**Background**

Nuclear medicine wards give patients iodine-131 as a drink. Staff draw it up by hand and carry it in, and take radiation each time. A young company wants a mobile automatic dispenser: a shielded cart with a dose calibrator, which parks at a wall hatch and hands the cup through. Its first carts must reach wards this year and will change with what users report. It expects 60 a year.

**Goals**

- Dispense 0.2 to 10 mL from sealed 15 mL vials (glass 30 x 55 mm), and measure every dose before delivery.
- Hand over 30 mL medicine cups, up to 45 mm across and 42 mm high, with the cup's middle at least 75 mm beyond the far face of a 240 mm wall.
- Let staff see and hear the patient.
- Change stock, waste and tubing with the cart at the hatch.
- Keep the dose rate beside the cart at or below 2.5 µSv/h, also while a dose is moving.

**Constraints**

- At most 650 mm wide, 950 mm long, 1200 mm high and 325 kg.
- Hatch opening: 350 mm wide, from 880 to 1180 mm above the floor.
- The ward's approved calibrator is used: chamber 170 mm across and 400 mm high, readout 346 x 192 x 95 mm. Its well is checked daily from above.
- Nothing lifted in daily use weighs over 10 kg.
- Whatever reaches into the hatch bears a patient's lean of 200 N; the readout bears a hand's 100 N.
- Iodine vapour is filtered, and leaks stay inside.
- Opening the dosing space stops all motion.
- 220 V, 50 Hz, 150 W.
- Build cost about EUR 25,000, with at most EUR 5,000 of tooling before the first cart.
- The maker assembles and tests in house. Moulders, foundries, machine shops, sheet-metal shops, coaters and electronics firms are within reach.

**Design reasoning**

## What the numbers ask for

Three limits pull against each other: 2.5 µSv/h wants thick shielding, 325 kg wants little, and 10 kg in the hand wants it split up. The worst mechanical case is 200 N on whatever carries the cup, fully extended through the wall.

## Where the lead goes

| Option | Sized at the limits | Verdict |
|---|---|---|
| 35 mm lead round the upper tower (estimated need with a dose in the tubes) | 0.45 m² x 35 mm x 11,340 kg/m³ = 179 kg, 128 kg more than 10 mm | breaks 325 kg |
| Steel that passes a ninth | ln 9 / 0.78 per cm = 28 mm a side; leaves 310 - 3 - 56 = 251 mm | the 284 mm mechanism panel doesn't fit |
| Tungsten lining | fits | breaks the cost aim |
| 10 mm lead above 570 mm, 5 mm below, lines rinsed after each dose | about 73 kg with its pipes | chosen; misses the dose rate while a dose moves |

The stock needs more, all day. One pot with all its lead would weigh about 16 kg. So the vial stays in a 27 mm thick carrying pot, which with its lid weighs 6.8 + 1.2 = 8 kg, and the pot drops into a shield 14.7 mm thick that stays in the tower. With the 5 mm lining that makes 46.7 mm sideways. At the cart the vial is never bare.

## Three cabinets on one low base

Stacking the dosing mechanism above the calibrator would save floor, but the well must open from above every day. It would also raise the stock by 604 - 420 = 184 mm. So the calibrator stands in front in its own lead, the lined tower behind it, and the electrics on the left, away from liquid. The readout swings aside on a tray, so that the cap below it lifts off.

The base is 500 x 580 mm: 40 x 40 x 2 tube under a 6 mm deck, on four levelling casters rated at 250 kg each.

## From vial to cup

A syringe pump would need refilling strokes and a wetted barrel. A roller pump wets only its tube, and runs liquid, rinse water and air either way. At about 0.1 mL a turn, the smallest dose is two turns. A second pump supplies water, and four motor-driven stopcocks on a disposable manifold choose the way. Each dose goes to a vial in the calibrator well, is measured, and then goes to the cup.

The pot slides 150 mm between the side door and the needle, so staff lift it at the door and not deep inside. A gutter round the shelf drains to a pan on a drawer. Round pot, bottle and nest the pan holds about 0.5 L, against 0.4 L of water and 0.05 L of waste.

## Piercing without bending the needle

A stopper takes about 60 N, and the needle in its vent sleeve buckles at an estimated 99 N. The holder therefore floats on two springs. Each has a rate of 71,000 x 1.2⁴ / (8 x 9.8³ x 8) = 2.4 N/mm. Pressed by 13 mm the pair gives 64 N; at the end of the 4 mm float, 83 N. A switch stops the lift after 1.5 mm of float, at 71 N. The stopper's 60 N has to be measured on the vials used; if it comes near 71 N, springs and needle must change.

| Axis | Needs | Drive gives |
|---|---|---|
| Pot slide | 17 kg at 1 m/s²: 17 N plus friction | 100 N, screw lead 2 mm |
| Needle lift | 83 N | 150 N, lead 2 mm |
| Cup pusher | light load | 20 N, lead 8 mm, current held down because a patient can reach it |
| Pumps, valves | to be measured | 0.4 and 0.5 N m |

Lead 2 holds without power and saves a brake. All three slides share one stepper size, 12 mm profile rails and a 688 bearing at the screw's far end.

## A tongue through the wall

With 200 N near the tongue's end, 134 mm ahead of its front carriage, a single carriage would have to hold 27 N m over a body 22 mm long. Two carriages 50 mm apart turn that into 200 x 134 / 50 = 536 N at the rear and 736 N at the front, against 2,840 N rated.

Extended, the load acts 389 mm beyond the arm plate's outer bolt row. Bending there is 6 x 77,800 / ((66 - 10) x 8²) = 130 MPa; 6061-T6 yields at about 240. The gusseted bracket is bolted to the rack's upright, not to the sheet. Its top M6 bolt sees 87,500 x 114 / 18,121 = 550 N.

Tipping: 200 N x 0.45 m = 90 N m, against about 255 x 9.81 x 0.2 = 500 N m from the cart's own weight.

## Sixty a year, with no tools to wait for

The tooling limit rules out moulds and dies, and lets a drawing change between carts.

| Pieces | Material | Process |
|---|---|---|
| Frame, rack | mild steel S235 | sawn tube and laser-cut plate, welded, coated |
| Cabinets, doors, covers | steel DC01, 1.5 and 2 mm | laser-cut, folded, powder coated |
| Tray, drip pan, tongue | stainless steel 304 | laser-cut; tray and pan folded |
| Shelf, table, panel, arm plate | aluminium 6061-T6, 8 mm | laser-cut, then drilled, tapped or milled |
| Motor brackets, saddles, needle arm and holder | aluminium 6061-T6 | milled from bar or plate |
| Pump housings, cup socket, pegs | acetal | milled or turned |
| Pump covers | acrylic | milled |
| Shields, linings, pots | lead | bought to shape |

Folding asks for inside radii equal to the sheet's thickness and relief at corners. Milled pieces keep to two or three set-ups.

Bought in: casters, steppers, rails, camera, microphone, locks, electrics except the controller board, needles, manifold and tubes.

## Leads, tubes and vapour

One harness passes from the electrics plate through grommets in 35 mm holes and rises behind the panel. The chamber's lead runs apart from it, beside the cable of the front cap's switch. The readout's cables go up through its hollow pivot, which stands higher than the tray's rim, so a spill can't run down to the mains. The dose line is pushed through a fixed conduit from the panel to the nozzle, so it is changed at the front door with the cart in place.

A fan draws the tower's air through 116 x 116 x 18 mm of charcoal. At an estimated 3 m³/h the air stays there 0.3 s. Every vial breathes through a charcoal filter.

## Building it, and getting back in

1. Weld the frame, bolt on the casters, lay on the base cover.
2. Bolt down the rack; fit drawer, pot slide and the bench-built mechanism panel.
3. Stack the calibrator's lead in the open with a hoist, as each ring weighs 18.9 kg, then lower the front cabinet over it.
4. Lower the lined tower over the rack; close its back.
5. Fit the left cabinet, hatch head, caps and tray.
6. Test with water, calibrate, survey the shielding.

A lined cover in the tower's back opens on the pump and valve motors.

## Check against the brief

| Target | Verdict |
|---|---|
| 650 x 950 x 1200 mm | met: 554 x 854 x 1061 with the pusher drawn in |
| 325 kg | met as drawn: 255 kg estimated by groups; the pieces added up come nearer 292. Open until the closer lead is worked out. To be weighed |
| 0.2 to 10 mL, measured first | range met: 2 to 100 pump turns, into a 15 mL vial; accuracy to be tested |
| 75 mm beyond the wall | met: 925 - 595 - 240 = 90 mm to the cup's middle, with a caster wheel trailing toward the wall |
| Cup 45 x 42 mm | met for tapered cups up to 36 mm across at 10 mm above the foot: 3 mm under the nozzle |
| Hatch opening | met: about 250 mm wide, from 897 mm (screw heads under the plate) to 1061 mm (camera) |
| See and hear the patient | a camera faces the patient, but its lens sits 150 mm short of the wall's far face and 33 mm above the hatch cover's roof, which runs on 160 mm ahead of it: its view is to be tried, and a higher mount drawn if the roof hides too much; hearing to be tried with the microphone inside the hatch cover |
| Changes at the hatch | met as drawn: side and front doors, and the front cap for the calibrator's tube; to be tried with the closer lead |
| 2.5 µSv/h | missed while a dose is in the tubes, or in the calibrator, whose 25 mm of lead falls short of the 35 mm estimated above; with stock at rest, to be surveyed. Lead must move from the tower's upper walls, as far as the stock's slanting rays allow, to close round the dose pump, manifold, dose lines and calibrator, where thick lead covers less area; its thickness and weight have to be worked out within 325 kg, and tube changes may take longer |
| Ward's calibrator | met: 174 mm bore round the chamber and 409 mm of height for its 400, tray 415 x 242 mm inside |
| Well checked from above | met: tray swings away, cap lifts |
| 10 kg | met as drawn: pots 8 kg, well cap 5.8 kg; any of the closer lead that is lifted off for a tube change must stay within it |
| 200 N in the hatch | carriages, arm plate and the bracket's M6 bolts hold by the sums above; tongue, the arm plate's M5 bolts, bracket, hatch cover and camera to be tested. The microphone is stuck under the hatch cover's roof, out of a lean's way: outside, on a 6 mm stem, it would see 200 N x 75 mm / 21.2 mm³ = 708 MPa sideways |
| 100 N on the readout | pivot pin met: 54 N m / 684 mm³ = 79 MPa, and 1,900 N / 201 mm² = 9 MPa from the disc springs, where stainless 304 yields at about 205; tray arm and cabinet to be tested |
| Vapour, leaks | to be tested |
| Stop on opening | met for the doors and the front cap: a coded switch at each drops the motor supply. The cap lifts off without a tool, so its switch lets go by 15 mm of lift, while the 28 mm rim still laps the walls. Missed at the screwed covers (the tower's cap, back and service cover, and the hatch cover), which have none. They need one each, in series with the doors' switches; the places and leads have to be worked out |
| 150 W | not shown: the 24 V supply can give out 150 W, and its own losses come on top at the inlet. The controller must limit how many motors run at once; the budget has to be worked out, and the draw at the inlet measured |
| Cost, tooling | not costed: pieces, assembly and any tooling have to be priced against EUR 25,000 and EUR 5,000; lead instead of tungsten, shared slides and no moulds serve it |

Trade-offs I accept:

- Some directions meet no lead, at seams and cable holes, and the tower's floor is unlined. The operator works from a computer away from the cart. Any gap that the survey finds above 2.5 µSv/h beside the cart must be lapped with lead.
- Steps are counted without encoders.
- Sensor plugs can be swapped among themselves, as can motor plugs; the water test shows it, but by then a 0.4 A valve motor may have had 1.7 A. Plugs and sockets must be numbered before release.
- There are many kinds of screw.

To the buyer: the model that follows doesn't yet show the closer lead or the screwed covers' switches. No cart should go to a ward until both are in, the dose rate has been surveyed and the tests still open above are passed. Whether that leaves time to reach wards this year is open until the work and the deliveries are scheduled.

design.py (build123d, millimetres) builds the pieces and their assembly, and ends with product, the parts list, where each made piece names the folder of its shop programs. Its other words: bodies: what moves as one, the first standing still; joins: how the copies of a body hold; joints: a tree, each at 0 in the pose drawn; stops: copies that meet at the end of a range; couples: gears, screws, belts and cables; followers: pushed along until they touch; springs: their two ends; cables: drawn only; order: each copy with the way it comes from, and how far; show: about six seconds of the product at work; carries: the load of its use; yearly: how many are made in a year; spec: the ratings, loads, sizes and flows of such a product; drives: what moves each axis; tools: tool points with their payload. Part 1 of 6:

FILE: design.py
"""Automatic iodine-131 dispenser: a shielded cart with a dose calibrator and a delivery head that reaches through the wall."""

from functools import cache
from math import acos, cos, degrees, radians, sin, sqrt, tan

from build123d import *


# ---------------------------------------------------------------- shop standards
SHEET, HEAVY_SHEET, STRIP = 1.5, 2, 3  # each is bent on a radius of its own thickness
PLATE = 8  # aluminium plate of the mechanisms
RELIEF, CORNER_GAP = 0.5, 0.3  # at the corners of folded pans
LEAD_IN = 0.5
CLEAR = {3: 3.4, 4: 4.5, 5: 5.5, 6: 6.6}  # ISO 273, medium
PITCH = {3: 0.5, 4: 0.7, 5: 0.8, 6: 1}
CLINCH = {3: (4.2, 6.3, 1.5), 4: (5.4, 7.9, 2), 5: (6.4, 8.7, 2)}  # self-clinching nuts: shank, body, height
UP = (Align.CENTER, Align.CENTER, Align.MIN)
DOWN = (Align.CENTER, Align.CENTER, Align.MAX)
FLIP = Rot(180, 0, 0)


def grid(across, along, at=(0, 0)):
    """The four corners of a hole pattern."""
    return [(at[0] + i * across / 2, at[1] + j * along / 2) for i in (-1, 1) for j in (-1, 1)]


def circle_of(count, radius, start=0):
    return [(radius * cos(radians(start + 360 * k / count)), radius * sin(radians(start + 360 * k / count))) for k in range(count)]


def face_at(origin, out, x=None):
    """A place whose z axis stands out of a face."""
    return Location(Plane(origin=origin, x_dir=x, z_dir=out))


# ---------------------------------------------------------------- base and casters
BASE_W, BASE_D, BASE_TOP, SKIRT = 500, 580, 142, 54
TUBE, TUBE_WALL, TUBE_R, FRAME_INSET = 40, 2, 4, 5
DECK_T, PAD, PAD_T = 6, 80, 12
DECK_TOP = BASE_TOP - HEAVY_SHEET
RAIL_Z = DECK_TOP - DECK_T - TUBE / 2
CASTER_X, CASTER_Y = BASE_W / 2 - FRAME_INSET - PAD / 2, FRAME_INSET + PAD / 2
SIDE_RAIL_X = BASE_W / 2 - FRAME_INSET - TUBE / 2
CROSS_RAIL_Y = (FRAME_INSET + TUBE / 2, 150, 402, BASE_D - FRAME_INSET - TUBE / 2)
DECK_WINDOWS = [(-150, 88, 100, 76), (-150, 300, 100, 150), (-150, 445, 100, 40), (65, 360, 270, 38), (65, 452, 270, 52), (0, 517, 300, 26)]  # middle and size, between the rails
CASTER_H, CASTER_PLATE, CASTER_PLATE_T, CASTER_BOLTS = 82, 73, 6, 58
WHEEL_D, WHEEL_W, TRAIL = 50, 25, 35
FOOT_D, FOOT_BACK, FOOT_LIFT, FOOT_TRAVEL, FOOT_PITCH = 42, 12, 4, 10, 1.75
PAWL_PIN = face_at((-FOOT_BACK - FOOT_D / 2 - 7, 0, 33.5), (-1, 0, 0))
CASTERS = {  # place of the swivel, and the way the wheel points
    "front left": (-CASTER_X, CASTER_Y, -52),
    "front right": (CASTER_X, CASTER_Y, -30),
    "rear right": (CASTER_X, BASE_D - CASTER_Y, -8),
    "rear left": (-CASTER_X, BASE_D - CASTER_Y, -35),
}

# ---------------------------------------------------------------- cabinets
CABINET_W, CAP_H, CAP_PLAY = 310, 28, 1.5
FRONT_X, FRONT_Y0, FRONT_D, FRONT_TOP = 61, 35, 268, 716
FRONT_H = FRONT_TOP - SHEET - BASE_TOP
FRONT_Y = FRONT_Y0 + FRONT_D / 2
TAB_W, TAB_L, TAB_HOLE = 36, 32, 22  # feet folded in from a wall, and screwed from under the deck
FRONT_FEET = grid(CABINET_W - 2 * TAB_HOLE, 104, (FRONT_X, FRONT_Y))
TOWER_X, TOWER_Y0, TOWER_D, TOWER_TOP = 65, 310, 200, 966
TOWER_H, TOWER_Y1 = TOWER_TOP - SHEET - BASE_TOP, TOWER_Y0 + TOWER_D
LEFT_X, LEFT_Y, LEFT_W, LEFT_D, LEFT_H = -165, 345, 132, 330, 584
LEFT_TOP, LEFT_PLATE, RETURN = BASE_TOP + LEFT_H, 5, 20
LEFT_FEET = grid(60, 270, (10, 0))
NAME_PLATE, NAME_PLATE_T, NAME_PLATE_AT = (75, 46), 1, (-5, 755)
NAME_RIVETS = grid(NAME_PLATE[0] - 8, NAME_PLATE[1] - 8)
BUTTON_Z = 543
DOOR_LAP, HINGE_D, HINGE_L, HINGE_OUT, HINGE_LIFT, HINGE_WING = 10, 6, 20, 3.3, 14, 10
LIFT_STOP, LIFT_STOP_GAP = (40, 10, 4), 1  # a shut door rises no further than this on its pins
TOWER_DOOR = dict(y=320, z=148, w=148, h=769, lock_z=595, hinges=(115, 645), swing=180)
LEFT_DOOR = dict(y=188, z=173, w=306, h=490, lock_z=398, hinges=(70, 395), swing=195)
FRONT_DOOR = dict(z=728, w=14, h=208, hinges=(48, 178), swing=93.5)  # the tube set is changed through it; it wraps round the left corner by w
FRONT_OPENING, FRONT_OPENING_X = (272, FRONT_DOOR["h"] - 2 * DOOR_LAP), -1
KEEPER, KEEPER_X, KEEPER_Z, BOLT, BOLT_Y, BOLT_PLAY = (41, 24, 3), 130, 830, (32, 10, 4), 32, 0.7  # the shut side door bolts the front door
SERVICE_X, SERVICE_Z, SERVICE_WINDOW, SERVICE_LAP = -16, 764, (178, 328), (15, 8)  # behind the panel's motors, as seen from the back
SERVICE_SCREWS = [(SERVICE_X + s * (SERVICE_WINDOW[0] + SERVICE_LAP[0]) / 2, z) for s in (-1, 1) for z in (620, 750, 880)]
DUCT_TONGUE, DUCT_NOTCH = 50, 40  # the dose duct stays in the tower's back while the service cover comes off
EXTRACT_Z, CASSETTE_W, CASSETTE_D, CHARCOAL_T, CASSETTE_EAR, CASSETTE_EAR_T = 235, 120, 48, 18, 20, 2
CASSETTE_SCREWS = [(s * (CASSETTE_W + CASSETTE_EAR) / 2, EXTRACT_Z) for s in (-1, 1)]
GUARD, GUARD_HOLES, GUARD_GAP, ACTUATOR_T = (26, 36, 13), [(-18, -11), (-18, 11)], 3, 13  # the door switches are assured to 8
FRONT_GUARD_X = 55
CAP_GUARD = (-40, FRONT_TOP - SHEET - ACTUATOR_T - GUARD_GAP)  # x and height of the sensing face, on the front cabinet's back wall
LOCK_Y, LOCK_D, LOCK_FLATS, CAM_L = DOOR_LAP + 27, 19, 16, 35
LATCH_H, LATCH_W, LATCH_OUT, LATCH_FOOT = 68, 54, 33, 18
LATCH_SCREWS = grid(34, LATCH_H + LATCH_FOOT + 2)
HARNESS_HOLE, HARNESS_Y, HARNESS_Z = 35, 428, 318
LEAD_HOLE, WINDOW_D = 22, 34  # a window clears the sleeve or grommet of the next cabinet
CAP_SCREW_Z, CAP_SCREW_Y = 950, 340  # two screws at the back and one on the left hold the tower's cap
CHAMBER_LEAD = (255, 650)  # y and z of its hole

# ---------------------------------------------------------------- tray and readout
PIVOT_X, PIVOT_Y, TRAY_SKEW, TRAY_SWING = LEFT_X, 265, 2, 115
TRAY_W, TRAY_D, TRAY_H, TRAY_Z, TRAY_AT = 418, 245, 24, 782, (174, -80.5)
ARM_T, PIN_D, PIN_HEAD, PIN_HEAD_T, PIN_BORE, PILOT_D, PILOT_H = 6, 20, 44, 9, 12, 18, 32  # the pilot is a stand pipe, higher than the tray's rim
BOOT_BORE, BOOT_WALL, BOOT_TOP, PIVOT_WAYS = 17, 2, 3, circle_of(3, 3.3, 120)  # stretched by 6% on to the stand pipe
BUSH_OD, BUSH_FLANGE, BUSH_T, BUSH_L = 23, 30, 1.5, 16.5  # flanged plain bush 20 x 23 x 16.5
HUB_D, HUB_H = 80, TRAY_Z - ARM_T - PIN_HEAD_T - BUSH_T - LEFT_TOP
DISC_OD, DISC_ID, DISC_T, DISC_FREE, DISC_H, WASHER_T = 40, 20.4, 1.5, 2.65, 2.1, 4  # DIN 2093 B40 at 1900 N: the tray holds 9 N m
STOP_R, STOP_ANGLE, STOP_PIN, STOP_SEAT, STOP_DEEP = 30, 80, (10, 40), 9.98, 24.5  # on the side that the load does not bend
PIN_L = HUB_H + 2 * (BUSH_T + DISC_H + WASHER_T)  # from its head to the circlip
CLIP_T, CLIP_LUG, CLIP_B, CLIP_HOLE, CLIP_WIDE, CLIP_GROOVE, CLIP_GAP, CLIP_SLOT, PIN_TAIL = 1.2, 4, 2.6, 2, 4, 19, 3.6, 1.3, 4  # DIN 471, 20 x 1.2
PIN_SCREWS, HUB_SCREWS = circle_of(3, 16, 60), circle_of(4, 31, 45)
READOUT_W, READOUT_D, READOUT_H, READOUT_FOOT, READOUT_AT = 346, 192, 95, 9.5, (197, -85)
FASCIA_W, FASCIA_H, FASCIA_SET = 326, 84, 3
READOUT_SOCKETS = [(145, 22), (145, 0), (145, -22)]  # supply, RS-232 and chamber, left of the tower
SOCKET_H, PLUG_ELBOW, PLUG_STRAIGHT = 3, (13, 14, 24), (9.5, 35)  # the chamber's plug passes every hole on its lead's way

# ---------------------------------------------------------------- hatch head
HEAD_X, HEAD_Y, HEAD_Z, HEAD_W, HEAD_H, HEAD_L = -154, 560, 909, 120, 89, 285
HEAD_TAB = ((64, -42), (130, -42), (130, 48), (HEAD_W / 2, 90))  # the plate's reach to the tower
ARM_BOLTS = grid(36, 24, (100, -12))
BRACKET_X, BRACKET_H, BRACKET_OUT, BRACKET_T = (-153, -89), 140, 62, 5  # on the left upright, for a lean of 200 N on the head's far end
BRACKET_BOLT_Z, GUSSET_X = (-26, -70, -125), (-149, -121)
COVER_FEET = [(-HEAD_W / 2 + 11, 115), (-HEAD_W / 2 + 11, 220), (HEAD_W / 2 - 11, 17), (HEAD_W / 2 - 11, HEAD_L - 7)]  # no lead lies over them
COVER_FOOT_W, COVER_FOOT_L = 14, 16
JACK_AT, GLAND_AT, LINING_SCREW_AT = (-37, 46), (-37, 22), (-2, 70)
SIDE_LEAD, SIDE_LEAD_HOLE = (39, 60), 25  # the slide's leads enter by a plate that stays when the cover is lifted
CABLE_PLATE_W, CABLE_PLATE_PLAY, CABLE_PLATE_SCREWS = 42, 0.5, [(-12, -PLATE / 2), (12, -PLATE / 2)]
HEAD_EARTH = (-5, 18)
CAMERA_LEADS, CAMERA_SOCKETS = 13, (-3, 3)  # under its foot: 12 V and audio
CAMERA_W, CAMERA_H, CAMERA_L, CAMERA_FOOT, CAMERA_Y = 90, 56, 130, 5, 60
MIC, MIC_AT = (20, 30, 12), (-25, 255)  # under the cover's roof, near its open end: a lean would bend a stem outside

# ---------------------------------------------------------------- calibrator and its shield
WELL_X, WELL_Y = FRONT_X, 178
CHAMBER_D, CHAMBER_BODY, CHAMBER_H, CHAMBER_BASE, WELL_D, WELL_DEPTH, CHAMBER_PAD = 170, 150, 400, 80, 60, 250, 3
SHIELD_ID, SHIELD_T, RING_H, RINGS, STEP_H, STEP_W, STEP_LEAD_IN = 174, 25, 107, 3, 8, 8, 2
PLINTH_T, PLINTH_H = 16, CHAMBER_PAD + CHAMBER_BASE  # round the electronics under the chamber: rays from the well cross it aslant, through 25 or more
SHIELD_OD, PLINTH_OD = SHIELD_ID + 2 * SHIELD_T, SHIELD_ID + 2 * PLINTH_T
SHIELD_TOP = BASE_TOP + 2 * SHIELD_T + PLINTH_H + RINGS * RING_H + STEP_H
RING_EYES, FLOOR_EYES, EYE_DEEP = circle_of(2, 104), circle_of(2, 70), 10  # M6 inserts for the hoist's eye bolts
TIE_PITCH, CRADLE_T, CLAMP_T, TIE_L, TIE_Z = 176, 4, 6, 492, 126
TIE_RODS = grid(TIE_PITCH, TIE_PITCH, (WELL_X, WELL_Y))
WELL_FLOOR = BASE_TOP + SHIELD_T + CHAMBER_PAD + CHAMBER_H - WELL_DEPTH
LINER_D, LINER_WALL, DIPPER_STEM, LEAD_OUT_R = 58, 2, 30, 80

# ---------------------------------------------------------------- vials and pots
VIAL, WASTE_VIAL = (30, 55), (42.5, 73)  # the bare glass of ISO 8362-1, 20R, and of ISO 8362-4, 50H
FLANGE_D, FLANGE_H, NECK_BORE, SEAL_T, CRIMP_D, CRIMP_H = 20, 3.6, 12.6, 3.5, 20.7, 7.5  # ISO 8362-2 stopper under its crimp
VIAL_FLOOR, TIP_GAP, HEADROOM = 2, 0.5, 1
VIAL_PAD_T, VIAL_PAD_H = 6, 4  # free and fitted: foam holds the stock vial against the lid, and gives way if the needle finds its floor
NEEDLE_D, NEEDLE_BORE, NEEDLE_L, WASTE_NEEDLE_L = 1.27, 0.84, 89, 50  # 18 gauge
VENT_D, VENT_BORE, VENT_L = 2.1, 1.6, 42  # a 14 gauge sleeve round it vents the vial and stiffens it: it buckles at 99 N
VENT_TAPER, VENT_EYE = 4, 1  # the sleeve is drawn down on to the needle and breathes by a side eye: it cuts no core from the stopper
HUB_SHANK, HUB_L, HUB_GROOVE, PORT_X = 12, 33, (9, 4.2), 7
WASTE_HUB, WASTE_PORT_Z = (24, 14, 10), 13  # its ports lie on their side, under the raised bail
HUB_OVER = VIAL_FLOOR + TIP_GAP + NEEDLE_L  # from the vial's base to the hub: 0.02 mL stay behind
LUER_LUGS = (7.8, 1)  # ISO 80369-7: every tube is locked on
DIPPER_FLOOR, PLUG_D, PLUG_H, LID_D, LID_T = 4, 46, 26, 80, 12
LID_THREAD = (50, 3, 12)  # diameter, pitch and length
HUB_RECESS, FUNNEL, NEEDLE_WAY, GUIDE_SEAT = (16, 5), (10, 8), 4, 6
TRANSPORT_PLUG_HEAD, TRANSPORT_PLUG_PITCH, TRANSPORT_PLUG_AT = (22, 6), 1.5, (116, 120)  # it shuts the lid's recess while the pot is carried, and is parked in the panel
POT_D = 90
STOCK_POT = dict(h=112, bore=36, deep=PLUG_H + SEAL_T + VIAL[1] + VIAL_PAD_H)
WASTE_POT = dict(h=120, bore=44, deep=PLUG_H + HEADROOM + SEAL_T + WASTE_VIAL[1])
STOCK_SHIELD_D, STOCK_SHIELD_H, STOCK_SHIELD_FLOOR = 120, 117, 20
BAIL_D, BAIL_R, BAIL_LEG, WASTE_BAIL_LEG, BAIL_PIN, POT_LIFT = 5, 50, 8, 28, 7, 100
BAIL_DROP = STOCK_SHIELD_FLOOR + STOCK_POT["h"] - STOCK_SHIELD_H - BAIL_D / 2  # from the pot's rim to its pivots
BOTTLE_D, BOTTLE_H = 66, 150
PAN_W, PAN_D, PAN_H, PAN_Y, PAN_TONGUE, NEST_T = 290, 104, 35, 402, 40, 6
WASTE_AT, BOTTLE_AT, RETURN_X = (93, 0), (5, 0), 10  # both come out of the door on the drawer
DRAWER_W, DRAWER_T, DRAWER_TRAVEL, DRAWER_RAIL_X, DRAWER_CARRIAGES = 80, 6, 160, 20, [(-85, 0), (-35, 0)]
DRAWER_PIN, DRAWER_PIN_AT, DRAWER_PIN_SEAT = (8, 22), (125, -26), 7.98  # its slot ends the travel both ways

# ---------------------------------------------------------------- lead round the tubes
LINING_T, LINING_Z = 10, 570  # two sheets round the dose tubes pass a ninth of the radiation
LEAD_SHEET = LINING_T / 2  # the outer one goes on down round the stock, the waste and the drip pan, and passes a third
LINING_FOOT, LINING_TOP, LINING_PLAY = BASE_TOP + 6.5, TOWER_TOP - SHEET - LINING_T - 0.5, 1.5
LINING_W, LINING_Y = CABINET_W - 4 * SHEET - 1, TOWER_Y0 + SHEET + LINING_T  # the front lining's width and inner face
CORNER_LINING, CORNER_T, LOWER_CORNER_T = (21, 38), 8, 3  # angles in the uprights, whose walls count for 2 more
HINGE_LINING_W, HINGE_LININGS = 25, [(BASE_TOP + 12, 411), (421, LINING_Z - 1)]  # on the right upright, from its weld to the shelf and above: they lap the side door's rear edge
LOCK_LINING, CAM_ROOM, CAM_SLIDE = (56, 80), 12, 10  # the cam is slid on from the side
DOOR_LINING_R, LINING_BEVEL = 5, 4  # a door's lining keeps its play in the round corners of the opening
HOOD_T, HOOD_L, HOOD_PLAY = 5, 160, 0.5  # the painted hood slides in between the coated walls of the hatch cover
WELL_SLEEVE_D, WELL_SLEEVE_BORE, WELL_SLEEVE_L, WELL_SLEEVE_FLAT = 30, 10, 96, 14
WELL_COLLAR_D, WELL_COLLAR_T, WELL_COLLAR_DROP = 50, 10, 2  # it covers the slots, and drops behind the shield's clamp
WELL_TUBE_Z, SLEEVE_DOWN, SLEEVE_UP = SHIELD_TOP + CLAMP_T + WELL_SLEEVE_FLAT, 4, 6  # the sleeve lies on the clamp, however high the stack turns out
DUCT_D, DUCT_BORE, DUCT_BEND, DUCT_R, DUCT_CORNER, DUCT_INSIDE = 28, 8, 60, 30, 531, 4
DUCT_Z = HEAD_Z + DUCT_D / 2
DUCT_ENTRY = DUCT_CORNER + (TOWER_X - HEAD_X - HEAD_W / 2) / tan(radians(DUCT_BEND)) - HEAD_Y  # along the hatch cover's right wall
TUBE_GUIDE_D, TUBE_GUIDE_BORE, TUBE_GUIDE_X, TUBE_GUIDE_DOWN, TUBE_GUIDE_UP = 19, 11, 90, 75, 140

# ---------------------------------------------------------------- rack in the tower
RACK_W, RACK_WIDE, RACK_NARROW, RACK_WALL, RACK_R = CABINET_W - 2 * SHEET - 0.5, 50, 30, 4, 5
RACK_FOOT_T, RACK_Y0, RACK_TOP = 6, 318, 945
RACK_Z = BASE_TOP + RACK_FOOT_T
RACK_Y = (RACK_Y0 + TOWER_Y1) / 2
RACK_FRONT_W, POST_WALL = 293, 2  # 2 clear of each lining
RACK_WINDOWS = [(0, -74, 130, 28), (0, 52, 270, 22)]  # middle and size
UPRIGHT_X, POST_X = (RACK_W - RACK_NARROW) / 2, (RACK_FRONT_W - RACK_WIDE) / 2 - 2
RACK_BOLTS = grid(170, 160, (0, -2.5))
SIDE_SCREW_Y, SIDE_SCREW_Z, BACK_SCREW_Z = 8, {-1: (750, 900), 1: (200, 550, 900)}, (170, 400, 600, 740, 925)  # on the left, only above the electrics cabinet
SHELF_Z, POT_Y = 420, 388
BEAM_Z = SHELF_Z - PLATE - RACK_WIDE / 2
FRONT_BEAM_Y, REAR_BEAM_Y = RACK_Y0 + RACK_NARROW / 2, TOWER_Y1 - RACK_WIDE + RACK_NARROW / 2
FRONT_SCREW_X, REAR_SCREW_X, SHELF_HOLE, SHELF_WASHER = 131, 60, 6.5, (4.3, 12, 1.6)  # the shelf is set 1.25 either way, to a pin in the needle's seat
GUTTER, GUTTER_AT, GUTTER_W, GUTTER_DEEP = (281, 129), (0, 0.5), 6, 3
DRAIN_AT, SUMP_D, DRAIN_D, DRAIN_WALL, DRAIN_GAP = (-133, -28), 16, 8, 1, 3  # the drain pipe ends just over the drip pan's rim
DISH, DISH_X, DISH_Y, DISH_WALL, DISH_SEAT = (60, 23, 12), -75, 4, 2, 1.5  # under the parked needle
BATTEN_W, BATTEN_T, BATTEN_X = 18, 10, 133  # they bring the panel's motors clear of the back lining
PANEL_W, PANEL_H, PANEL_Y, PANEL_Z = 284, 356, TOWER_Y1 - RACK_WIDE - BATTEN_T - PLATE, 584
PANEL_SCREW_Y, PANEL_HOLE = (26, 186, 341), 4.8  # ISO 273, coarse: room to set the needle over the vial

# ---------------------------------------------------------------- slides
NEMA, NEMA_L, NEMA_HOLES, NEMA_PILOT, NEMA_DEEP = 42.3, 48, 31, 22, 4.5  # NEMA 17
MOTOR_SCREWS = grid(NEMA_HOLES, NEMA_HOLES)
RAIL_W, RAIL_H, RAIL_PITCH, RAIL_SEAT, GUIDE_H = 12, 8, 25, 3.5, 13  # MGN12
CARRIAGE_SCREWS = grid(15, 20)
SCREW_D, SCREW_H, SCREW_SIDE, OVERRUN = 8, 24, 50, 25  # Tr8, its height over the plate and its distance from the rail
NUT_BARREL, NUT_FLANGE, NUT_T, NUT_SCREWS = 10.2, 22, 3.5, circle_of(4, 8, 45)
SADDLE_L, SADDLE_H, SEAT_T, SEAT_W, BUFFER_H, BUFFER_X = 22, 22, 6, 28, 6, -20.5
SWITCH_SIDE, SWITCH_BEYOND = 22, 8  # the saddle passes 1 over each end switch, and trips it 3 before the buffer
END_W, END_SCREW_X = 52, 21
STEADY_BEARING, STEADY_SEAT = (8, 16, 5), 15.99  # 688, and its N7 seat
LIFT_TRAVEL, POT_TRAVEL, CUP_TRAVEL = 110, 150, 150
LOCKING_LEAD, CUP_LEAD = 2, 8  # the pot and the needle stay put without power
POT_RAIL_L, POT_GAUGE, POT_WHEELBASE, TABLE_W = 250, 84, 60, 130
PEG_D, PEG_H = 14, 40
PEGS = circle_of(4, STOCK_SHIELD_D / 2 + PEG_D / 2 + 0.15, 45)
NUT_AT, NUT_STEM, NUT_STEM_Y, KERB_T = 4, 8, -18, 4  # the nut's stem rises beside the lead screw, through a slot with a kerb
STEM_SLOT = (POT_TRAVEL + SADDLE_L + 2, NUT_STEM + 3)
NUT_BLOCK_SCREWS, NUT_SHIM_T = [(-5.5, 0), (5.5, 0)], 0.5  # the shim is picked from 0.1 to 1 to suit the shelf as rolled
NEEDLE_X, LIFT_HOME, NEEDLE_ARM_DROP, NEEDLE_ARM_T, NEEDLE_ARM_BACK, NEEDLE_ARM_RISE, ARM_SCREW_SUNK = -POT_TRAVEL / 2, 144, 28, 10, 7, 22, 4
NEEDLE_OUT = PANEL_Y - POT_Y
NEEDLE_HOLDER_T, NEEDLE_HOLDER_REACH, FLOAT_PINS = 10, 23, [(-8, -17), (8, 17)]  # about the needle: across the arm, and toward the panel
SHOULDER_D, SHOULDER_L, SPRING_BUSH, SPRING_FLANGE = 6, 30, (8, 8), (12, 1)  # ISO 7379 screws, and flanged plain bushes that seat the springs and stop the holder
SPRING_WIRE, SPRING_D, SPRING_COILS, SPRING_FREE = 1.2, 11, 8, 31
SPRING_H, FLOAT_TRAVEL = SHOULDER_L - NEEDLE_HOLDER_T - 2 * SPRING_FLANGE[1], SHOULDER_L - NEEDLE_HOLDER_T - 2 * SPRING_BUSH[1]
NEEDLE_SWITCH_Y, NEEDLE_SWITCH_GAP = -8, 5.5  # it stops the lift once the holder has risen 1.5
CUP_RAIL_X, CUP_HOME, CUP_AHEAD, CUP_D, CUP_FOOT, CUP_H = 19.5, 105, 110, 39, 28, 36
CUP_WHEELBASE = 50  # two carriages bear a lean of 200 N on the tongue's end
TONGUE_W, TONGUE_T, TONGUE_BACK, TONGUE_END = 44, 6, CUP_WHEELBASE + 13, CUP_AHEAD + 27
TONGUE_CARRIAGES = [(0, 0), (-CUP_WHEELBASE, 0)]
CUP_TRAY_W, CUP_TRAY_T, CUP_TRAY_BACK, TROUGH_WALL, TROUGH_DEEP = 44, 12, 50, 3, 7  # its trough lies under the nozzle while the cup is out
CUP_SEAT_D, CUP_SEAT_DEEP = 36.5, 10  # for 30 mL cups up to 45 across and 42 high
CUP_SOCKET_SCREWS = [(CUP_AHEAD + 21, -13), (CUP_AHEAD + 21, 13)]
NOZZLE_Z, NOZZLE_SIDE, NOZZLE_FEET = 77, 37, [(CUP_AHEAD - 9, -23), (CUP_AHEAD + 9, -23)]
NOZZLE_L, NOZZLE_BEND, NOZZLE_RISE, NOZZLE_REACH = 5, 10, 6, 20
LINE_D, CONDUIT_D = 2, 4  # the disposable 1 x 2 dose line is pushed from the panel through a fixed 2.5 x 4 PTFE conduit, and out of the nozzle
CUP_SENSOR = face_at((5, STRIP - NOZZLE_SIDE, 48), (0, 1, 0), (1, 0, 0))
SENSOR_W, SENSOR_TAIL, SENSOR_SCREW = 12, 21, 13

# ---------------------------------------------------------------- pumps and valves
PUMP_Y, PUMP_PITCH, PUMP_W, PUMP_T, TRACK_D = 321, 100, 70, 14, 45
HOSE_D, HOSE_GAP, HOSE_Z = 3, 1.6, 11  # the rollers squeeze the two 1 mm walls by a fifth; 0.1 mL a turn
ROLLER = (4, 13, 5)  # 624
ROLLERS = circle_of(3, TRACK_D / 2 - HOSE_GAP - ROLLER[1] / 2)
ROTOR_D, ROTOR_Z, ROTOR_T, SHIM_T, PUMP_COVER_T, COVER_POCKET, POCKET_D = 40, 1, 7, 0.5, 10, 6, 38
PUMP_SCREWS, PUMP_DOWELS, DOWEL_SEAT = [(-29, 0), (29, 0)], [(0, -29), (0, 29)], 4.98
VALVE_Y, VALVE_PITCH, VALVE_TURN, VALVE_MOTOR_D, VALVE_MOTOR_L = 251, 42, 90, 37, 37
VALVES = [(VALVE_PITCH * (k - 1.5), VALVE_Y) for k in range(4)]
VALVE_SCREWS = [(-15.5, 0), (15.5, 0)]
COUPLER_D, COUPLER_Z, COUPLER_L, COUPLER_SCREW, HANDLE_W, HANDLE_H = 22, 1, 22, 6, 4, 6
HANDLE_L, HANDLE_HEEL, SLOT_HEEL = 14, 3, 5  # the slot is shut at one end: a stopcock seats one way only
POST_D, POST_L, POST_PLACES, MANIFOLD_Z = 12, 32, (-98, 104), 35  # unequal: so does the manifold
PANEL_WAYS, WAY_D, TUBE_NOTCH = [(-53, 94), (10, 190), (111, 222), (-110, 130)], 20, (20, 48)  # cable holes, and the notch that the water and waste tubes are laid in
LIQUID_SENSOR_AT, LIQUID_SCREWS, LIQUID_H = (122, 283), [(-6, -10), (6, 10)], 14
CHECK_VALVE_L, RELIEF_L, RELIEF_OUT = 20, 22, 26

# ---------------------------------------------------------------- electrics
ELECTRICS_SCREWS = [(x, y) for x in (-154, 154) for y in (50, 280, 520)]
DIN_L, DIN_RAILS = 170, [(45, 240), (45, 85)]  # EN 60715, 35 x 7.5
DIN_HOLES = [(-75, 0), (75, 0)]
DIN_SCREWS = [(x + dx, y) for x, y in DIN_RAILS for dx, _ in DIN_HOLES]
BOARD_W, BOARD_H, BOARD_R, BOARD_T, BOARD_AT, BOARD_STAND = 230, 140, 3, 1.6, (0, 410), 10
BOARD_HOLES = [(x, y) for x in (-110, 0, 110) for y in (-65, 65)]
MOTORS = ("pot slide", "dose pump", "valve 1", "valve 2", "needle lift", "valve 3", "valve 4", "diluent pump", "cup pusher")
INPUTS = ("pot home", "lift home", "lift end", "door", "index 1", "index 2", "index 3", "index 4", "liquid", "pot end", "cup home", "cup end", "cup", "needle")
MOTOR_PLUGS = {name: (-92 + 23 * k, -54) for k, name in enumerate(MOTORS)}  # the middle of each socket on the board
INPUT_PLUGS = {name: (-97.5 + 15 * k, 54) for k, name in enumerate(INPUTS)}
LOGIC_PLUG, RAIL_PLUG, SERIAL_PLUG, RELAY_PLUG = (106, 30), (106, -12), (-106, 14), (106, 10)
INLET_Z, NETWORK_Z, FAN_Z, FAN_HOLES, HATCH_LEAD_Z, HATCH_LEAD_HOLE = 70, 300, 440, grid(50, 50), 530, 32
EARTH_STUDS = {"inlet": (-135, 40), "floor": (135, 30), "door": (-135, 150), "head": (-135, HATCH_LEAD_Z)}  # one on the plate for each earth wire
FLOOR_EARTH, DOOR_EARTH, TAG = (10, -145), (25, 130), (4.3, 9, 0.8)
STOP_BUTTON_AT = (15, 60)
MOTOR_CABLE, SENSOR_CABLE, GUARD_CABLE, WIRE, TWIN_CABLE, DATA_CABLE = 4, 3, 4, 2.5, 4, 5
HANGING_D = {"cup pusher": MOTOR_CABLE, "cup home": SENSOR_CABLE, "cup end": SENSOR_CABLE, "cup": SENSOR_CABLE, "earth": WIRE, "network": DATA_CABLE, "12 V": TWIN_CABLE}
BACK_WAYS = {**dict(zip(("cup pusher", "cup", "network", "12 V", "cup end", "cup home"), circle_of(6, 8.5, 30))), "earth": (0, 0)}
HEAD_WAYS = {**dict(zip(("cup pusher", "cup home", "cup end", "cup"), circle_of(4, 6.5, 45))), "earth": (0, 0)}

# ---------------------------------------------------------------- where the groups stand
TOWER = Pos(TOWER_X, TOWER_Y0, BASE_TOP)
LEFT = Pos(LEFT_X, LEFT_Y, BASE_TOP)
WELL = Pos(WELL_X, WELL_Y, 0)
HEAD = Pos(HEAD_X, HEAD_Y, HEAD_Z)
HEAD_FRONT = face_at((0, 0, 0), (0, -1, 0), (1, 0, 0))
HEAD_RIGHT = face_at((HEAD_W / 2, 0, 0), (1, 0, 0), (0, 1, 0))
HEAD_LEFT = face_at((-HEAD_W / 2 - CABLE_PLATE_PLAY, SIDE_LEAD[0], 0), (-1, 0, 0), (0, -1, 0))
LEFT_BACK = face_at((0, LEFT_D / 2, 0), (0, 1, 0), (-1, 0, 0))
LEFT_FRONT = face_at((0, -LEFT_D / 2, 0), (0, -1, 0), (1, 0, 0))
ELECTRICS = LEFT * face_at((LEFT_W / 2, 0, 0), (-1, 0, 0), (0, -1, 0))
PIVOT = Pos(PIVOT_X, PIVOT_Y, LEFT_TOP)
TRAY = Pos(PIVOT_X, PIVOT_Y, TRAY_Z) * Rot(0, 0, -TRAY_SKEW)
READOUT = TRAY * Pos(*READOUT_AT, SHEET + READOUT_FOOT + READOUT_H / 2)
FASCIA = READOUT * face_at((0, FASCIA_SET - READOUT_D / 2, 0), (0, -1, 0), (1, 0, 0))
DRAWER = Pos(TOWER_X, PAN_Y, RACK_Z)
PAN = DRAWER * Pos(0, 0, GUIDE_H + DRAWER_T)
SHELF = Pos(TOWER_X, POT_Y, SHELF_Z)
PANEL = face_at((TOWER_X, PANEL_Y, PANEL_Z), (0, -1, 0), (1, 0, 0))
TABLE = SHELF * Pos(NEEDLE_X, 0, GUIDE_H + PLATE)
# A slide's frame lies on its plate under the carriage at home: x along the travel, z out of the plate.
LIFT_SLIDE = Location((NEEDLE_X, LIFT_HOME, 0), (0, 0, -90))
CUP_SLIDE = Location((CUP_RAIL_X, CUP_HOME, 0), (0, 0, 90))
POT_DRIVE = Pos(NEEDLE_X + NUT_AT, 0, -PLATE) * FLIP
BESIDE = Pos(0, SCREW_SIDE, 0)
ON_SCREW = Pos(0, 0, SCREW_H) * Location(Plane.YZ)  # z along the lead screw
PUMPS = [Location((-PUMP_PITCH / 2, PUMP_Y, 0), (0, 0, 0)), Location((PUMP_PITCH / 2, PUMP_Y, 0), (0, 0, 180))]
# A door's frame lies on the wall at the hinge edge's foot; its z axis stands out of the wall.
TOWER_DOOR_AT = face_at((TOWER_X + CABINET_W / 2, TOWER_DOOR["y"] + TOWER_DOOR["w"], TOWER_DOOR["z"]), (1, 0, 0), (0, 1, 0))
LEFT_DOOR_AT = face_at((LEFT_X - LEFT_W / 2, LEFT_DOOR["y"] + LEFT_DOOR["w"], LEFT_DOOR["z"]), (-1, 0, 0), (0, -1, 0))
FRONT_DOOR_AT = face_at((TOWER_X - CABINET_W / 2, TOWER_Y0 + FRONT_DOOR["w"], FRONT_DOOR["z"]), (-1, 0, 0), (0, -1, 0))
FRONT_OPENING_AT = Pos(FRONT_OPENING_X, FRONT_DOOR["z"] + FRONT_DOOR["h"] / 2, 0)  # on the tower's front, from the floor
TOWER_LOCK_AT = (LOCK_Y - TOWER_DOOR["w"], TOWER_DOOR["lock_z"] - TOWER_DOOR["z"])
LEFT_LOCK_AT = (LEFT_DOOR["w"] - LOCK_Y, LEFT_DOOR["lock_z"] - LEFT_DOOR["z"])
LIFT_SENSORS = [Location((-SWITCH_BEYOND, SWITCH_SIDE, 0), (0, 0, 180)), Location((LIFT_TRAVEL + SWITCH_BEYOND, SWITCH_SIDE, 0))]
CUP_SENSORS = [Location((x, -SWITCH_SIDE, 0)) for x in (-SWITCH_BEYOND, CUP_TRAVEL + SWITCH_BEYOND)]
POT_SENSORS = [Location((x, 0, 0), (0, 0, -90)) for x in (-134, 134)]
INDEX_SENSORS = [Location((x, y - COUPLER_D / 2 - 8, 0), (0, 0, 180)) for x, y in VALVES]
SIDE_GUARD_X = CABINET_W / 2 - LEAD_SHEET - ACTUATOR_T - GUARD_GAP  # the sensing face, on the front beam
FRONT_GUARD_Z = FRONT_DOOR["z"] + DOOR_LAP - 1
CAP_SCREWS_BACK = [(-UPRIGHT_X, CAP_SCREW_Z), (UPRIGHT_X, CAP_SCREW_Z)]


# ================================================================ features that many pieces share
def holes(places, d, depth=None, on=Location()):
    with Locations(on), Locations(*places):
        Hole(d / 2, depth)


def tapped(places, size, depth, on=Location()):
    """Blind threads; the tap drill goes three pitches deeper."""
    holes(places, size, depth, on)
    holes(places, size - PITCH[size], depth + 3 * PITCH[size], on)


def lead_in(places, d, on=Location()):
    """A 45 degree chamfer on the mouth of each bore."""
    with Locations(on), Locations(*places):
        Cone(d / 2, d / 2 + LEAD_IN, LEAD_IN, align=DOWN, mode=Mode.SUBTRACT)


def window(on, w, h, r, depth):
    with BuildSketch(Plane(on)) as opening:
        RectangleRounded(w, h, r)
    extrude(opening.sketch, amount=-depth, mode=Mode.SUBTRACT)


def upright_slot(on, w, depth):
    """Room for the well sleeve to lie lower or higher than drawn."""
    with BuildSketch(Plane(on * Pos(0, (SLEEVE_UP - SLEEVE_DOWN) / 2, 0))) as opening:
        SlotCenterToCenter(SLEEVE_UP + SLEEVE_DOWN, w, rotation=90)
    extrude(opening.sketch, amount=-depth, mode=Mode.SUBTRACT)


def fan_grille(on, depth):
    with BuildSketch(Plane(on)) as slots:
        with GridLocations(1, 7, 1, 5):
            SlotOverall(48, 4)
        with GridLocations(1, 42, 1, 2):
            SlotOverall(34, 4)
    extrude(slots.sketch, amount=-depth, mode=Mode.SUBTRACT)


def lock_hole(at, depth):
    """Round with two flats, which keep the lock's barrel from turning."""
    with BuildSketch(Plane(at)) as opening:
        Circle(LOCK_D / 2 + 0.15)
        Rectangle(2 * LOCK_D, LOCK_FLATS + 0.3, mode=Mode.INTERSECT)
    extrude(opening.sketch, amount=-depth, mode=Mode.SUBTRACT)


def fold(plane, corners, t, start, end):
    """A strip with square bends, from start to end along the plane's normal; the metal lies left of the corners."""
    line = [Vector(c) for c in corners]
    left = [(b - a).normalized().rotate(Axis.Z, 90) * t for a, b in zip(line, line[1:])]
    back = [line[0] + left[0], *(c + m + n for c, m, n in zip(line[1:], left, left[1:])), line[-1] + left[-1]]
    with BuildSketch(plane.offset(start)) as section:
        with BuildLine():
            Polyline(*line, *back[::-1], close=True)
        make_face()
        for k, (m, n) in enumerate(zip(left, left[1:]), 1):
            outer, inner = (line[k], back[k]) if m.cross(n).Z > 0 else (back[k], line[k])
            fillet(section.vertices().sort_by_distance(inner)[0], t)
            fillet(section.vertices().sort_by_distance(outer)[0], 2 * t)
    extrude(section.sketch, amount=end - start, dir=plane.z_dir)


def foot(side, wall, y, width, length):
    """A tab folded in from the foot of the wall at x = side * wall, between two relief slots."""
    rise = 3 * SHEET
    with Locations((side * wall, y, 0)):
        Box(4 * SHEET, width + 2 * SHEET, rise, align=UP, mode=Mode.SUBTRACT)
    corners = [(side * (wall - length), 0), (side * wall, 0), (side * wall, rise)]
    fold(Plane.XZ, corners[::side], SHEET, -y - width / 2, -y + width / 2)


def pan(w, d, h, t):
    """A floor with four rims folded up; the long ears of two rims close the corners."""
    # The corner seams are TIG-welded and dressed before the finish; their gaps are drawn open
    inset = 2 * t + RELIEF
    fold(Plane.XZ, [(-w / 2, h), (-w / 2, 0), (w / 2, 0), (w / 2, h)], t, inset - d / 2, d / 2 - inset)
    fold(Plane.YZ, [(-d / 2, h), (-d / 2, 0), (d / 2, 0), (d / 2, h)], t, inset - w / 2, w / 2 - inset)
    with Locations((0, (t - d) / 2, inset), (0, (d - t) / 2, inset)):
        Box(w, t, h - inset, align=UP)
    with Locations(((t - w) / 2, 0, inset), ((w - t) / 2, 0, inset)):
        Box(t, d - 2 * (t + CORNER_GAP), h - inset, align=UP)


def slab(w, h, t, r, at=(0, 0)):
    """A plate under z = 0."""
    with BuildSketch() as outline:
        with Locations(at):
            RectangleRounded(w, h, r)
    extrude(outline.sketch, amount=-t)


def tube(w, h, wall, r, length):
    """Hollow section, along z from 0."""
    with BuildSketch() as section:
        RectangleRounded(w, h, r)
        RectangleRounded(w - 2 * wall, h - 2 * wall, max(r - wall, 1), mode=Mode.SUBTRACT)
    extrude(section.sketch, amount=length)


def turned(*profile):
    """The (radius, z) profile, revolved about z."""
    with BuildSketch(Plane.XZ) as section:
        with BuildLine():
            Polyline(*profile, close=True)
        make_face()
    revolve(section.sketch, Axis.Z)


def hexagon(flats, z0, z1, mode=Mode.ADD):
    with BuildSketch(Plane.XY.offset(z0)) as section:
        RegularPolygon(flats / 2, 6, major_radius=False)
    extrude(section.sketch, amount=z1 - z0, mode=mode)


def rail_holes(length):
    count = length // RAIL_PITCH
    return [(RAIL_PITCH * (k - (count - 1) / 2), 0) for k in range(count)]


def end_screws(travel):
    """Where the motor bracket and the steady are screwed to their plate."""
    return grid(travel + 2 * OVERRUN - PLATE, 2 * END_SCREW_X, (travel / 2, 0))


def sensor_holes(places):
    holes([at * Pos(-SENSOR_SCREW, 0, 0) for at in places], 3)


def slide_holes(slide, travel, sensors, wheelbase=0):
    holes(rail_holes(travel + 2 * OVERRUN + wheelbase), 3, on=slide * Pos((travel - wheelbase) / 2, 0, 0))
    holes(end_screws(travel), CLEAR[4], on=slide * BESIDE)
    sensor_holes([slide * at for at in sensors])


# ================================================================ base
def rack_bolts():
    return [(TOWER_X + x, RACK_Y + y) for x, y in RACK_BOLTS]


def left_feet():
    return [(LEFT_X + x, LEFT_Y + y) for x, y in LEFT_FEET]


def make_side_rail():
    with BuildPart() as rail:
        tube(TUBE, TUBE, TUBE_WALL, TUBE_R, BASE_D - 2 * FRAME_INSET)
    return rail.part


def make_cross_rail():
    with BuildPart() as rail:
        tube(TUBE, TUBE, TUBE_WALL, TUBE_R, 2 * SIDE_RAIL_X - TUBE)
        holes([(0, 0)], 5, TUBE_WALL, face_at((0, TUBE / 2, SIDE_RAIL_X - TUBE / 2), (0, 1, 0)))  # vent for welding
    return rail.part


def make_deck():
    with BuildPart() as deck:
        slab(BASE_W - 5 * FRAME_INSET, BASE_D - 5 * FRAME_INSET, DECK_T, 10)
        cart = Pos(0, -BASE_D / 2, 0)
        holes(rack_bolts(), 6, on=cart)
        holes(left_feet() + FRONT_FEET + TIE_RODS, CLEAR[6], on=cart)
        for x, y, w, h in DECK_WINDOWS:
            window(cart * Pos(x, y, 0), w, h, 10, DECK_T)
    return deck.part


def make_caster_pad():
    with BuildPart() as pad:
        slab(PAD, PAD, PAD_T, 6)
        holes(grid(CASTER_BOLTS, CASTER_BOLTS), 6)
    return pad.part


def make_base_cover():
    with BuildPart() as cover:
        pan(BASE_W, BASE_D, SKIRT, HEAVY_SHEET)
        places = left_feet() + FRONT_FEET + TIE_RODS + rack_bolts()
        holes([(x, BASE_D / 2 - y) for x, y in places], 7)
    return cover.part


def make_caster_plate():
    with BuildPart() as plate:
        slab(CASTER_PLATE, CASTER_PLATE, CASTER_PLATE_T, 7)
        Cylinder(26, CASTER_PLATE_T + 3, align=DOWN)  # ball race
        holes(grid(CASTER_BOLTS, CASTER_BOLTS), CLEAR[6])
        holes([(0, 0)], 10.2)
    return plate.part

def make_caster_body():
    top, cheeks, axle = CASTER_H - CASTER_PLATE_T - 3, 48, WHEEL_D / 2
    with BuildPart() as body:
        with BuildSketch(Plane.XZ):  # the cheeks, which slope down round the axle
            with BuildLine():
                Polyline((TRAIL, 10), (0, 10), (0, top - 4), (20, top - 4), (27, 57), (TRAIL + 15, axle + 4), (TRAIL + 15, axle))
                RadiusArc((TRAIL + 15, axle), (TRAIL, 10), 15)
            make_face()
        extrude(amount=cheeks / 2, both=True)
        fillet(body.edges().filter_by(Plane.XZ).filter_by(lambda e: e.center().X > 20 and e.center().Z < top - 5), 2)
        with Locations((-FOOT_BACK, 0, 0)):  # the cup round the foot
            with Locations((0, 0, 10)):
                Cylinder(FOOT_D / 2 + 7, 44, align=UP)
            with Locations((0, 0, 54)):
                Cone(FOOT_D / 2 + 7, FOOT_D / 2 - 2, 9, align=UP)
        with Locations((0, 0, top)):
            Cylinder(28, 16, align=DOWN)
            Cylinder(5, CASTER_PLATE_T + 2, align=UP)  # king pin
        with Locations((-FOOT_BACK, 0, 0)):
            Cylinder(FOOT_D / 2 + 0.3, 32, align=UP, mode=Mode.SUBTRACT)
            Cylinder(6, top - 1.5, align=UP, mode=Mode.SUBTRACT)
            with Locations((0, 0, 32)):
                Cylinder(FOOT_D / 2 + 2.5, 23, align=UP, mode=Mode.SUBTRACT)
        with BuildSketch(Plane.XZ):  # finger windows
            with Locations((-FOOT_BACK - 3, 46)):
                RectangleRounded(34, 17, 4)
        extrude(amount=40, both=True, mode=Mode.SUBTRACT)
        holes([(0, 0)], 5, 4, PAWL_PIN)
        with Locations(Location((TRAIL, 0, axle), (90, 0, 0))):
            Cylinder(WHEEL_D / 2 + 1.5, WHEEL_W + 2, mode=Mode.SUBTRACT)
            Cylinder(4, cheeks)
            with Locations((0, 0, cheeks / 2), (0, 0, -cheeks / 2)):
                Cylinder(6, 3)  # the axle's heads
    return body.part


def make_caster_wheel():
    with BuildPart() as wheel:
        Cylinder(WHEEL_D / 2, WHEEL_W)
        fillet(wheel.edges().filter_by(GeomType.CIRCLE), 3)
        Cylinder(WHEEL_D / 2, 3, mode=Mode.SUBTRACT)  # the groove round its tread
        Cylinder(WHEEL_D / 2 - 0.8, 3)
        Cylinder(8, WHEEL_W + 1.6)
        holes([(0, 0)], 8.1)
    return wheel.part


def make_caster_foot():
    with BuildPart() as pad:
        Cylinder(FOOT_D / 2, 22, align=UP)
        fillet(pad.edges().filter_by(GeomType.CIRCLE), 2.5)
        holes([(0, 0)], 12, 10, Pos(0, 0, 22))
    return pad.part


def make_caster_thumbwheel():
    with BuildPart() as wheel:
        with BuildSketch(Plane.XY.offset(39)):
            Circle(23)
            with PolarLocations(25, 8):
                Circle(5.5, mode=Mode.SUBTRACT)
        extrude(amount=10)
        with Locations((0, 0, 12)):
            Cylinder(6, 55, align=UP)  # M12 spindle
    return wheel.part


def make_caster_pawl():
    with BuildPart() as pawl:
        with BuildSketch(Plane.XZ):
            with Locations((-FOOT_BACK - FOOT_D / 2 - 14, 42)):
                RectangleRounded(18, 24, 6)
        extrude(amount=10, both=True)
        with Locations((-FOOT_BACK, 0, 0)):
            Cylinder(FOOT_D / 2 + 7, CASTER_H, align=UP, mode=Mode.SUBTRACT)
        with Locations(PAWL_PIN):
            Cylinder(2.5, 7)
    return pawl.part


# ================================================================ cabinets
def front_half():  # two halves, welded together down the sides and dressed flush
    x = CABINET_W / 2
    fold(Plane.XY, [(-x, 0), (-x, -FRONT_D / 2), (x, -FRONT_D / 2), (x, 0)], SHEET, 0, FRONT_H)
    y = FRONT_FEET[0][1] - FRONT_Y
    for side in (-1, 1):
        foot(side, x, y, TAB_W, TAB_L)
    holes([(TAB_HOLE - x, y), (x - TAB_HOLE, y)], CLINCH[5][0])


def make_front_shell():
    with BuildPart() as shell:
        front_half()
    return shell.part


def make_front_back():
    with BuildPart() as shell:
        front_half()
        upright_slot(face_at((0, -FRONT_D / 2, WELL_TUBE_Z - BASE_TOP), (0, -1, 0), (1, 0, 0)), WINDOW_D, SHEET)
        holes([(FRONT_Y - CHAMBER_LEAD[0], CHAMBER_LEAD[1] - BASE_TOP)], WINDOW_D, SHEET, face_at((CABINET_W / 2, 0, 0), (1, 0, 0), (0, 1, 0)))
        holes([(FRONT_X - CAP_GUARD[0] + across, CAP_GUARD[1] + back - BASE_TOP) for back, across in GUARD_HOLES], CLEAR[4], SHEET, HEAD_FRONT * Pos(0, 0, FRONT_D / 2))
    return shell.part


def cap(depth):
    pan(CABINET_W + 2 * (SHEET + CAP_PLAY), depth + 2 * (SHEET + CAP_PLAY), CAP_H, SHEET)


def make_front_cap():
    with BuildPart() as lid:
        cap(FRONT_D)
    return lid.part


def make_tower_cap():
    """Upside down: the tower's back lies at -y."""
    depth, rim, z = TOWER_D + SHEET, SHEET + CAP_PLAY, TOWER_TOP - CAP_SCREW_Z
    with BuildPart() as lid:
        cap(depth)
        holes([(x, z) for x, _ in CAP_SCREWS_BACK], CLEAR[3], SHEET, HEAD_FRONT * Pos(0, 0, depth / 2 + rim))
        holes([(0, 0)], CLEAR[3], SHEET, face_at((-CABINET_W / 2 - rim, TOWER_Y0 + depth / 2 - CAP_SCREW_Y, z), (-1, 0, 0)))
    return lid.part


def door_opening(door, wall):
    """wall: the outer face's frame, at the door's middle."""
    window(wall, door["w"] - 2 * DOOR_LAP, door["h"] - 2 * DOOR_LAP, 6, SHEET)


def tower_side(side):
    return face_at((TOWER_X + side * CABINET_W / 2, TOWER_Y1 - RACK_WIDE / 2 + SIDE_SCREW_Y, 0), (side, 0, 0), (0, side, 0))


def front_guard_holes():
    return [(FRONT_GUARD_X + across, FRONT_GUARD_Z + back) for back, across in GUARD_HOLES]


def make_tower_shell():
    x = CABINET_W / 2
    front = face_at((0, 0, -BASE_TOP), (0, -1, 0), (1, 0, 0))
    with BuildPart() as shell:
        fold(Plane.XY, [(-x, TOWER_D), (-x, 0), (x, 0), (x, TOWER_D)], SHEET, 0, TOWER_H)
        door_opening(TOWER_DOOR, TOWER.inverse() * TOWER_DOOR_AT * Pos(-TOWER_DOOR["w"] / 2, TOWER_DOOR["h"] / 2, 0))
        window(front * FRONT_OPENING_AT, *FRONT_OPENING, 6, SHEET)
        holes(front_guard_holes(), CLEAR[4], SHEET, front)
        upright_slot(front * Pos(WELL_X - TOWER_X, WELL_TUBE_Z, 0), WINDOW_D, SHEET)
        holes([(0, 0)], CLINCH[3][0], SHEET, face_at((-x, CAP_SCREW_Y - TOWER_Y0, CAP_SCREW_Z - BASE_TOP), (-1, 0, 0)))
        holes([(0, 0)], HARNESS_HOLE, SHEET, face_at((-x, HARNESS_Y - TOWER_Y0, HARNESS_Z - BASE_TOP), (-1, 0, 0)))
        for side, heights in SIDE_SCREW_Z.items():
            holes([(0, z) for z in heights], CLEAR[4], SHEET, TOWER.inverse() * tower_side(side))
    return shell.part


def service_opening(inset, depth, tongue=DUCT_TONGUE, lap=(0, 0), mode=Mode.SUBTRACT):
    """The service window, as seen from the back with y from the floor; a tongue comes down round the dose duct."""
    w, h = (size + 2 * (more - inset) for size, more in zip(SERVICE_WINDOW, lap))
    with BuildSketch() as outline:
        with Locations((SERVICE_X, SERVICE_Z)):
            Rectangle(w, h)
        with Locations((0, DUCT_Z + tongue / 2)):
            Rectangle(tongue + 2 * inset, 2 * (tongue + inset), mode=Mode.SUBTRACT)
        fillet(outline.vertices(), 4)
    extrude(outline.sketch, amount=-depth, mode=mode)


def make_tower_back():
    """y is the height over the floor."""
    with BuildPart() as back:
        slab(CABINET_W, TOWER_H, SHEET, 2, (0, BASE_TOP + TOWER_H / 2))
        holes([(x, z) for x in (-UPRIGHT_X, UPRIGHT_X) for z in BACK_SCREW_Z], CLEAR[4])
        holes([(UPRIGHT_X, HEAD_Z - PLATE + z) for z in BRACKET_BOLT_Z], CLEAR[6])
        holes(CAP_SCREWS_BACK, CLINCH[3][0])
        holes([(0, DUCT_Z)], DUCT_D + 1)
        service_opening(0, SHEET)
        holes(SERVICE_SCREWS + CASSETTE_SCREWS, CLINCH[4][0])
        holes(FAN_HOLES, CLEAR[4], on=Pos(0, EXTRACT_Z, 0))
        fan_grille(Pos(0, EXTRACT_Z, 0), SHEET)  # the tower's only outlet: its air leaves through the charcoal
    return back.part


def make_service_cover():
    with BuildPart() as cover:
        service_opening(0, SHEET, DUCT_NOTCH, SERVICE_LAP, Mode.ADD)
        holes(SERVICE_SCREWS, CLEAR[4])
    return cover.part


def make_cassette():
    with BuildPart() as cassette:
        slab(CASSETTE_W, CASSETTE_W, CASSETTE_D, 4)
        slab(CASSETTE_W + 2 * CASSETTE_EAR, CASSETTE_EAR, CASSETTE_EAR_T, 4)
        window(Location(), CASSETTE_W - 4, CASSETTE_W - 4, 2, CASSETTE_D - CHARCOAL_T)
        with GridLocations(12, 12, 9, 9):
            Box(6, 6, CASSETTE_D, align=DOWN, mode=Mode.SUBTRACT)
        holes([(x, 0) for x, _ in CASSETTE_SCREWS], CLEAR[4])
        with Locations((0, CASSETTE_W / 2, 0)):
            Box(SENSOR_CABLE + 0.2, 6, SENSOR_CABLE + 0.5, align=DOWN, mode=Mode.SUBTRACT)  # for the fan's lead
    return cassette.part


def make_name_plate():
    with BuildPart() as plate:
        slab(*NAME_PLATE, NAME_PLATE_T, 2)
        holes(NAME_RIVETS, 2.1)
    return plate.part


def hinge_notches(door, on=Location()):
    """The hinges are sunk in the leaf's edge, with room to lift off."""
    for z in door["hinges"]:
        window(on * Pos(0, z - HINGE_LIFT / 2 - 0.5, 0), HINGE_D + 2, 2 * HINGE_L + HINGE_LIFT + 3, 1, HEAVY_SHEET)


def door_leaf(door, way):
    """The leaf runs from its hinge edge at x = 0 along way * x; its outer face is z = 0."""
    slab(door["w"], door["h"], HEAVY_SHEET, 4, (way * door["w"] / 2, door["h"] / 2))
    hinge_notches(door)
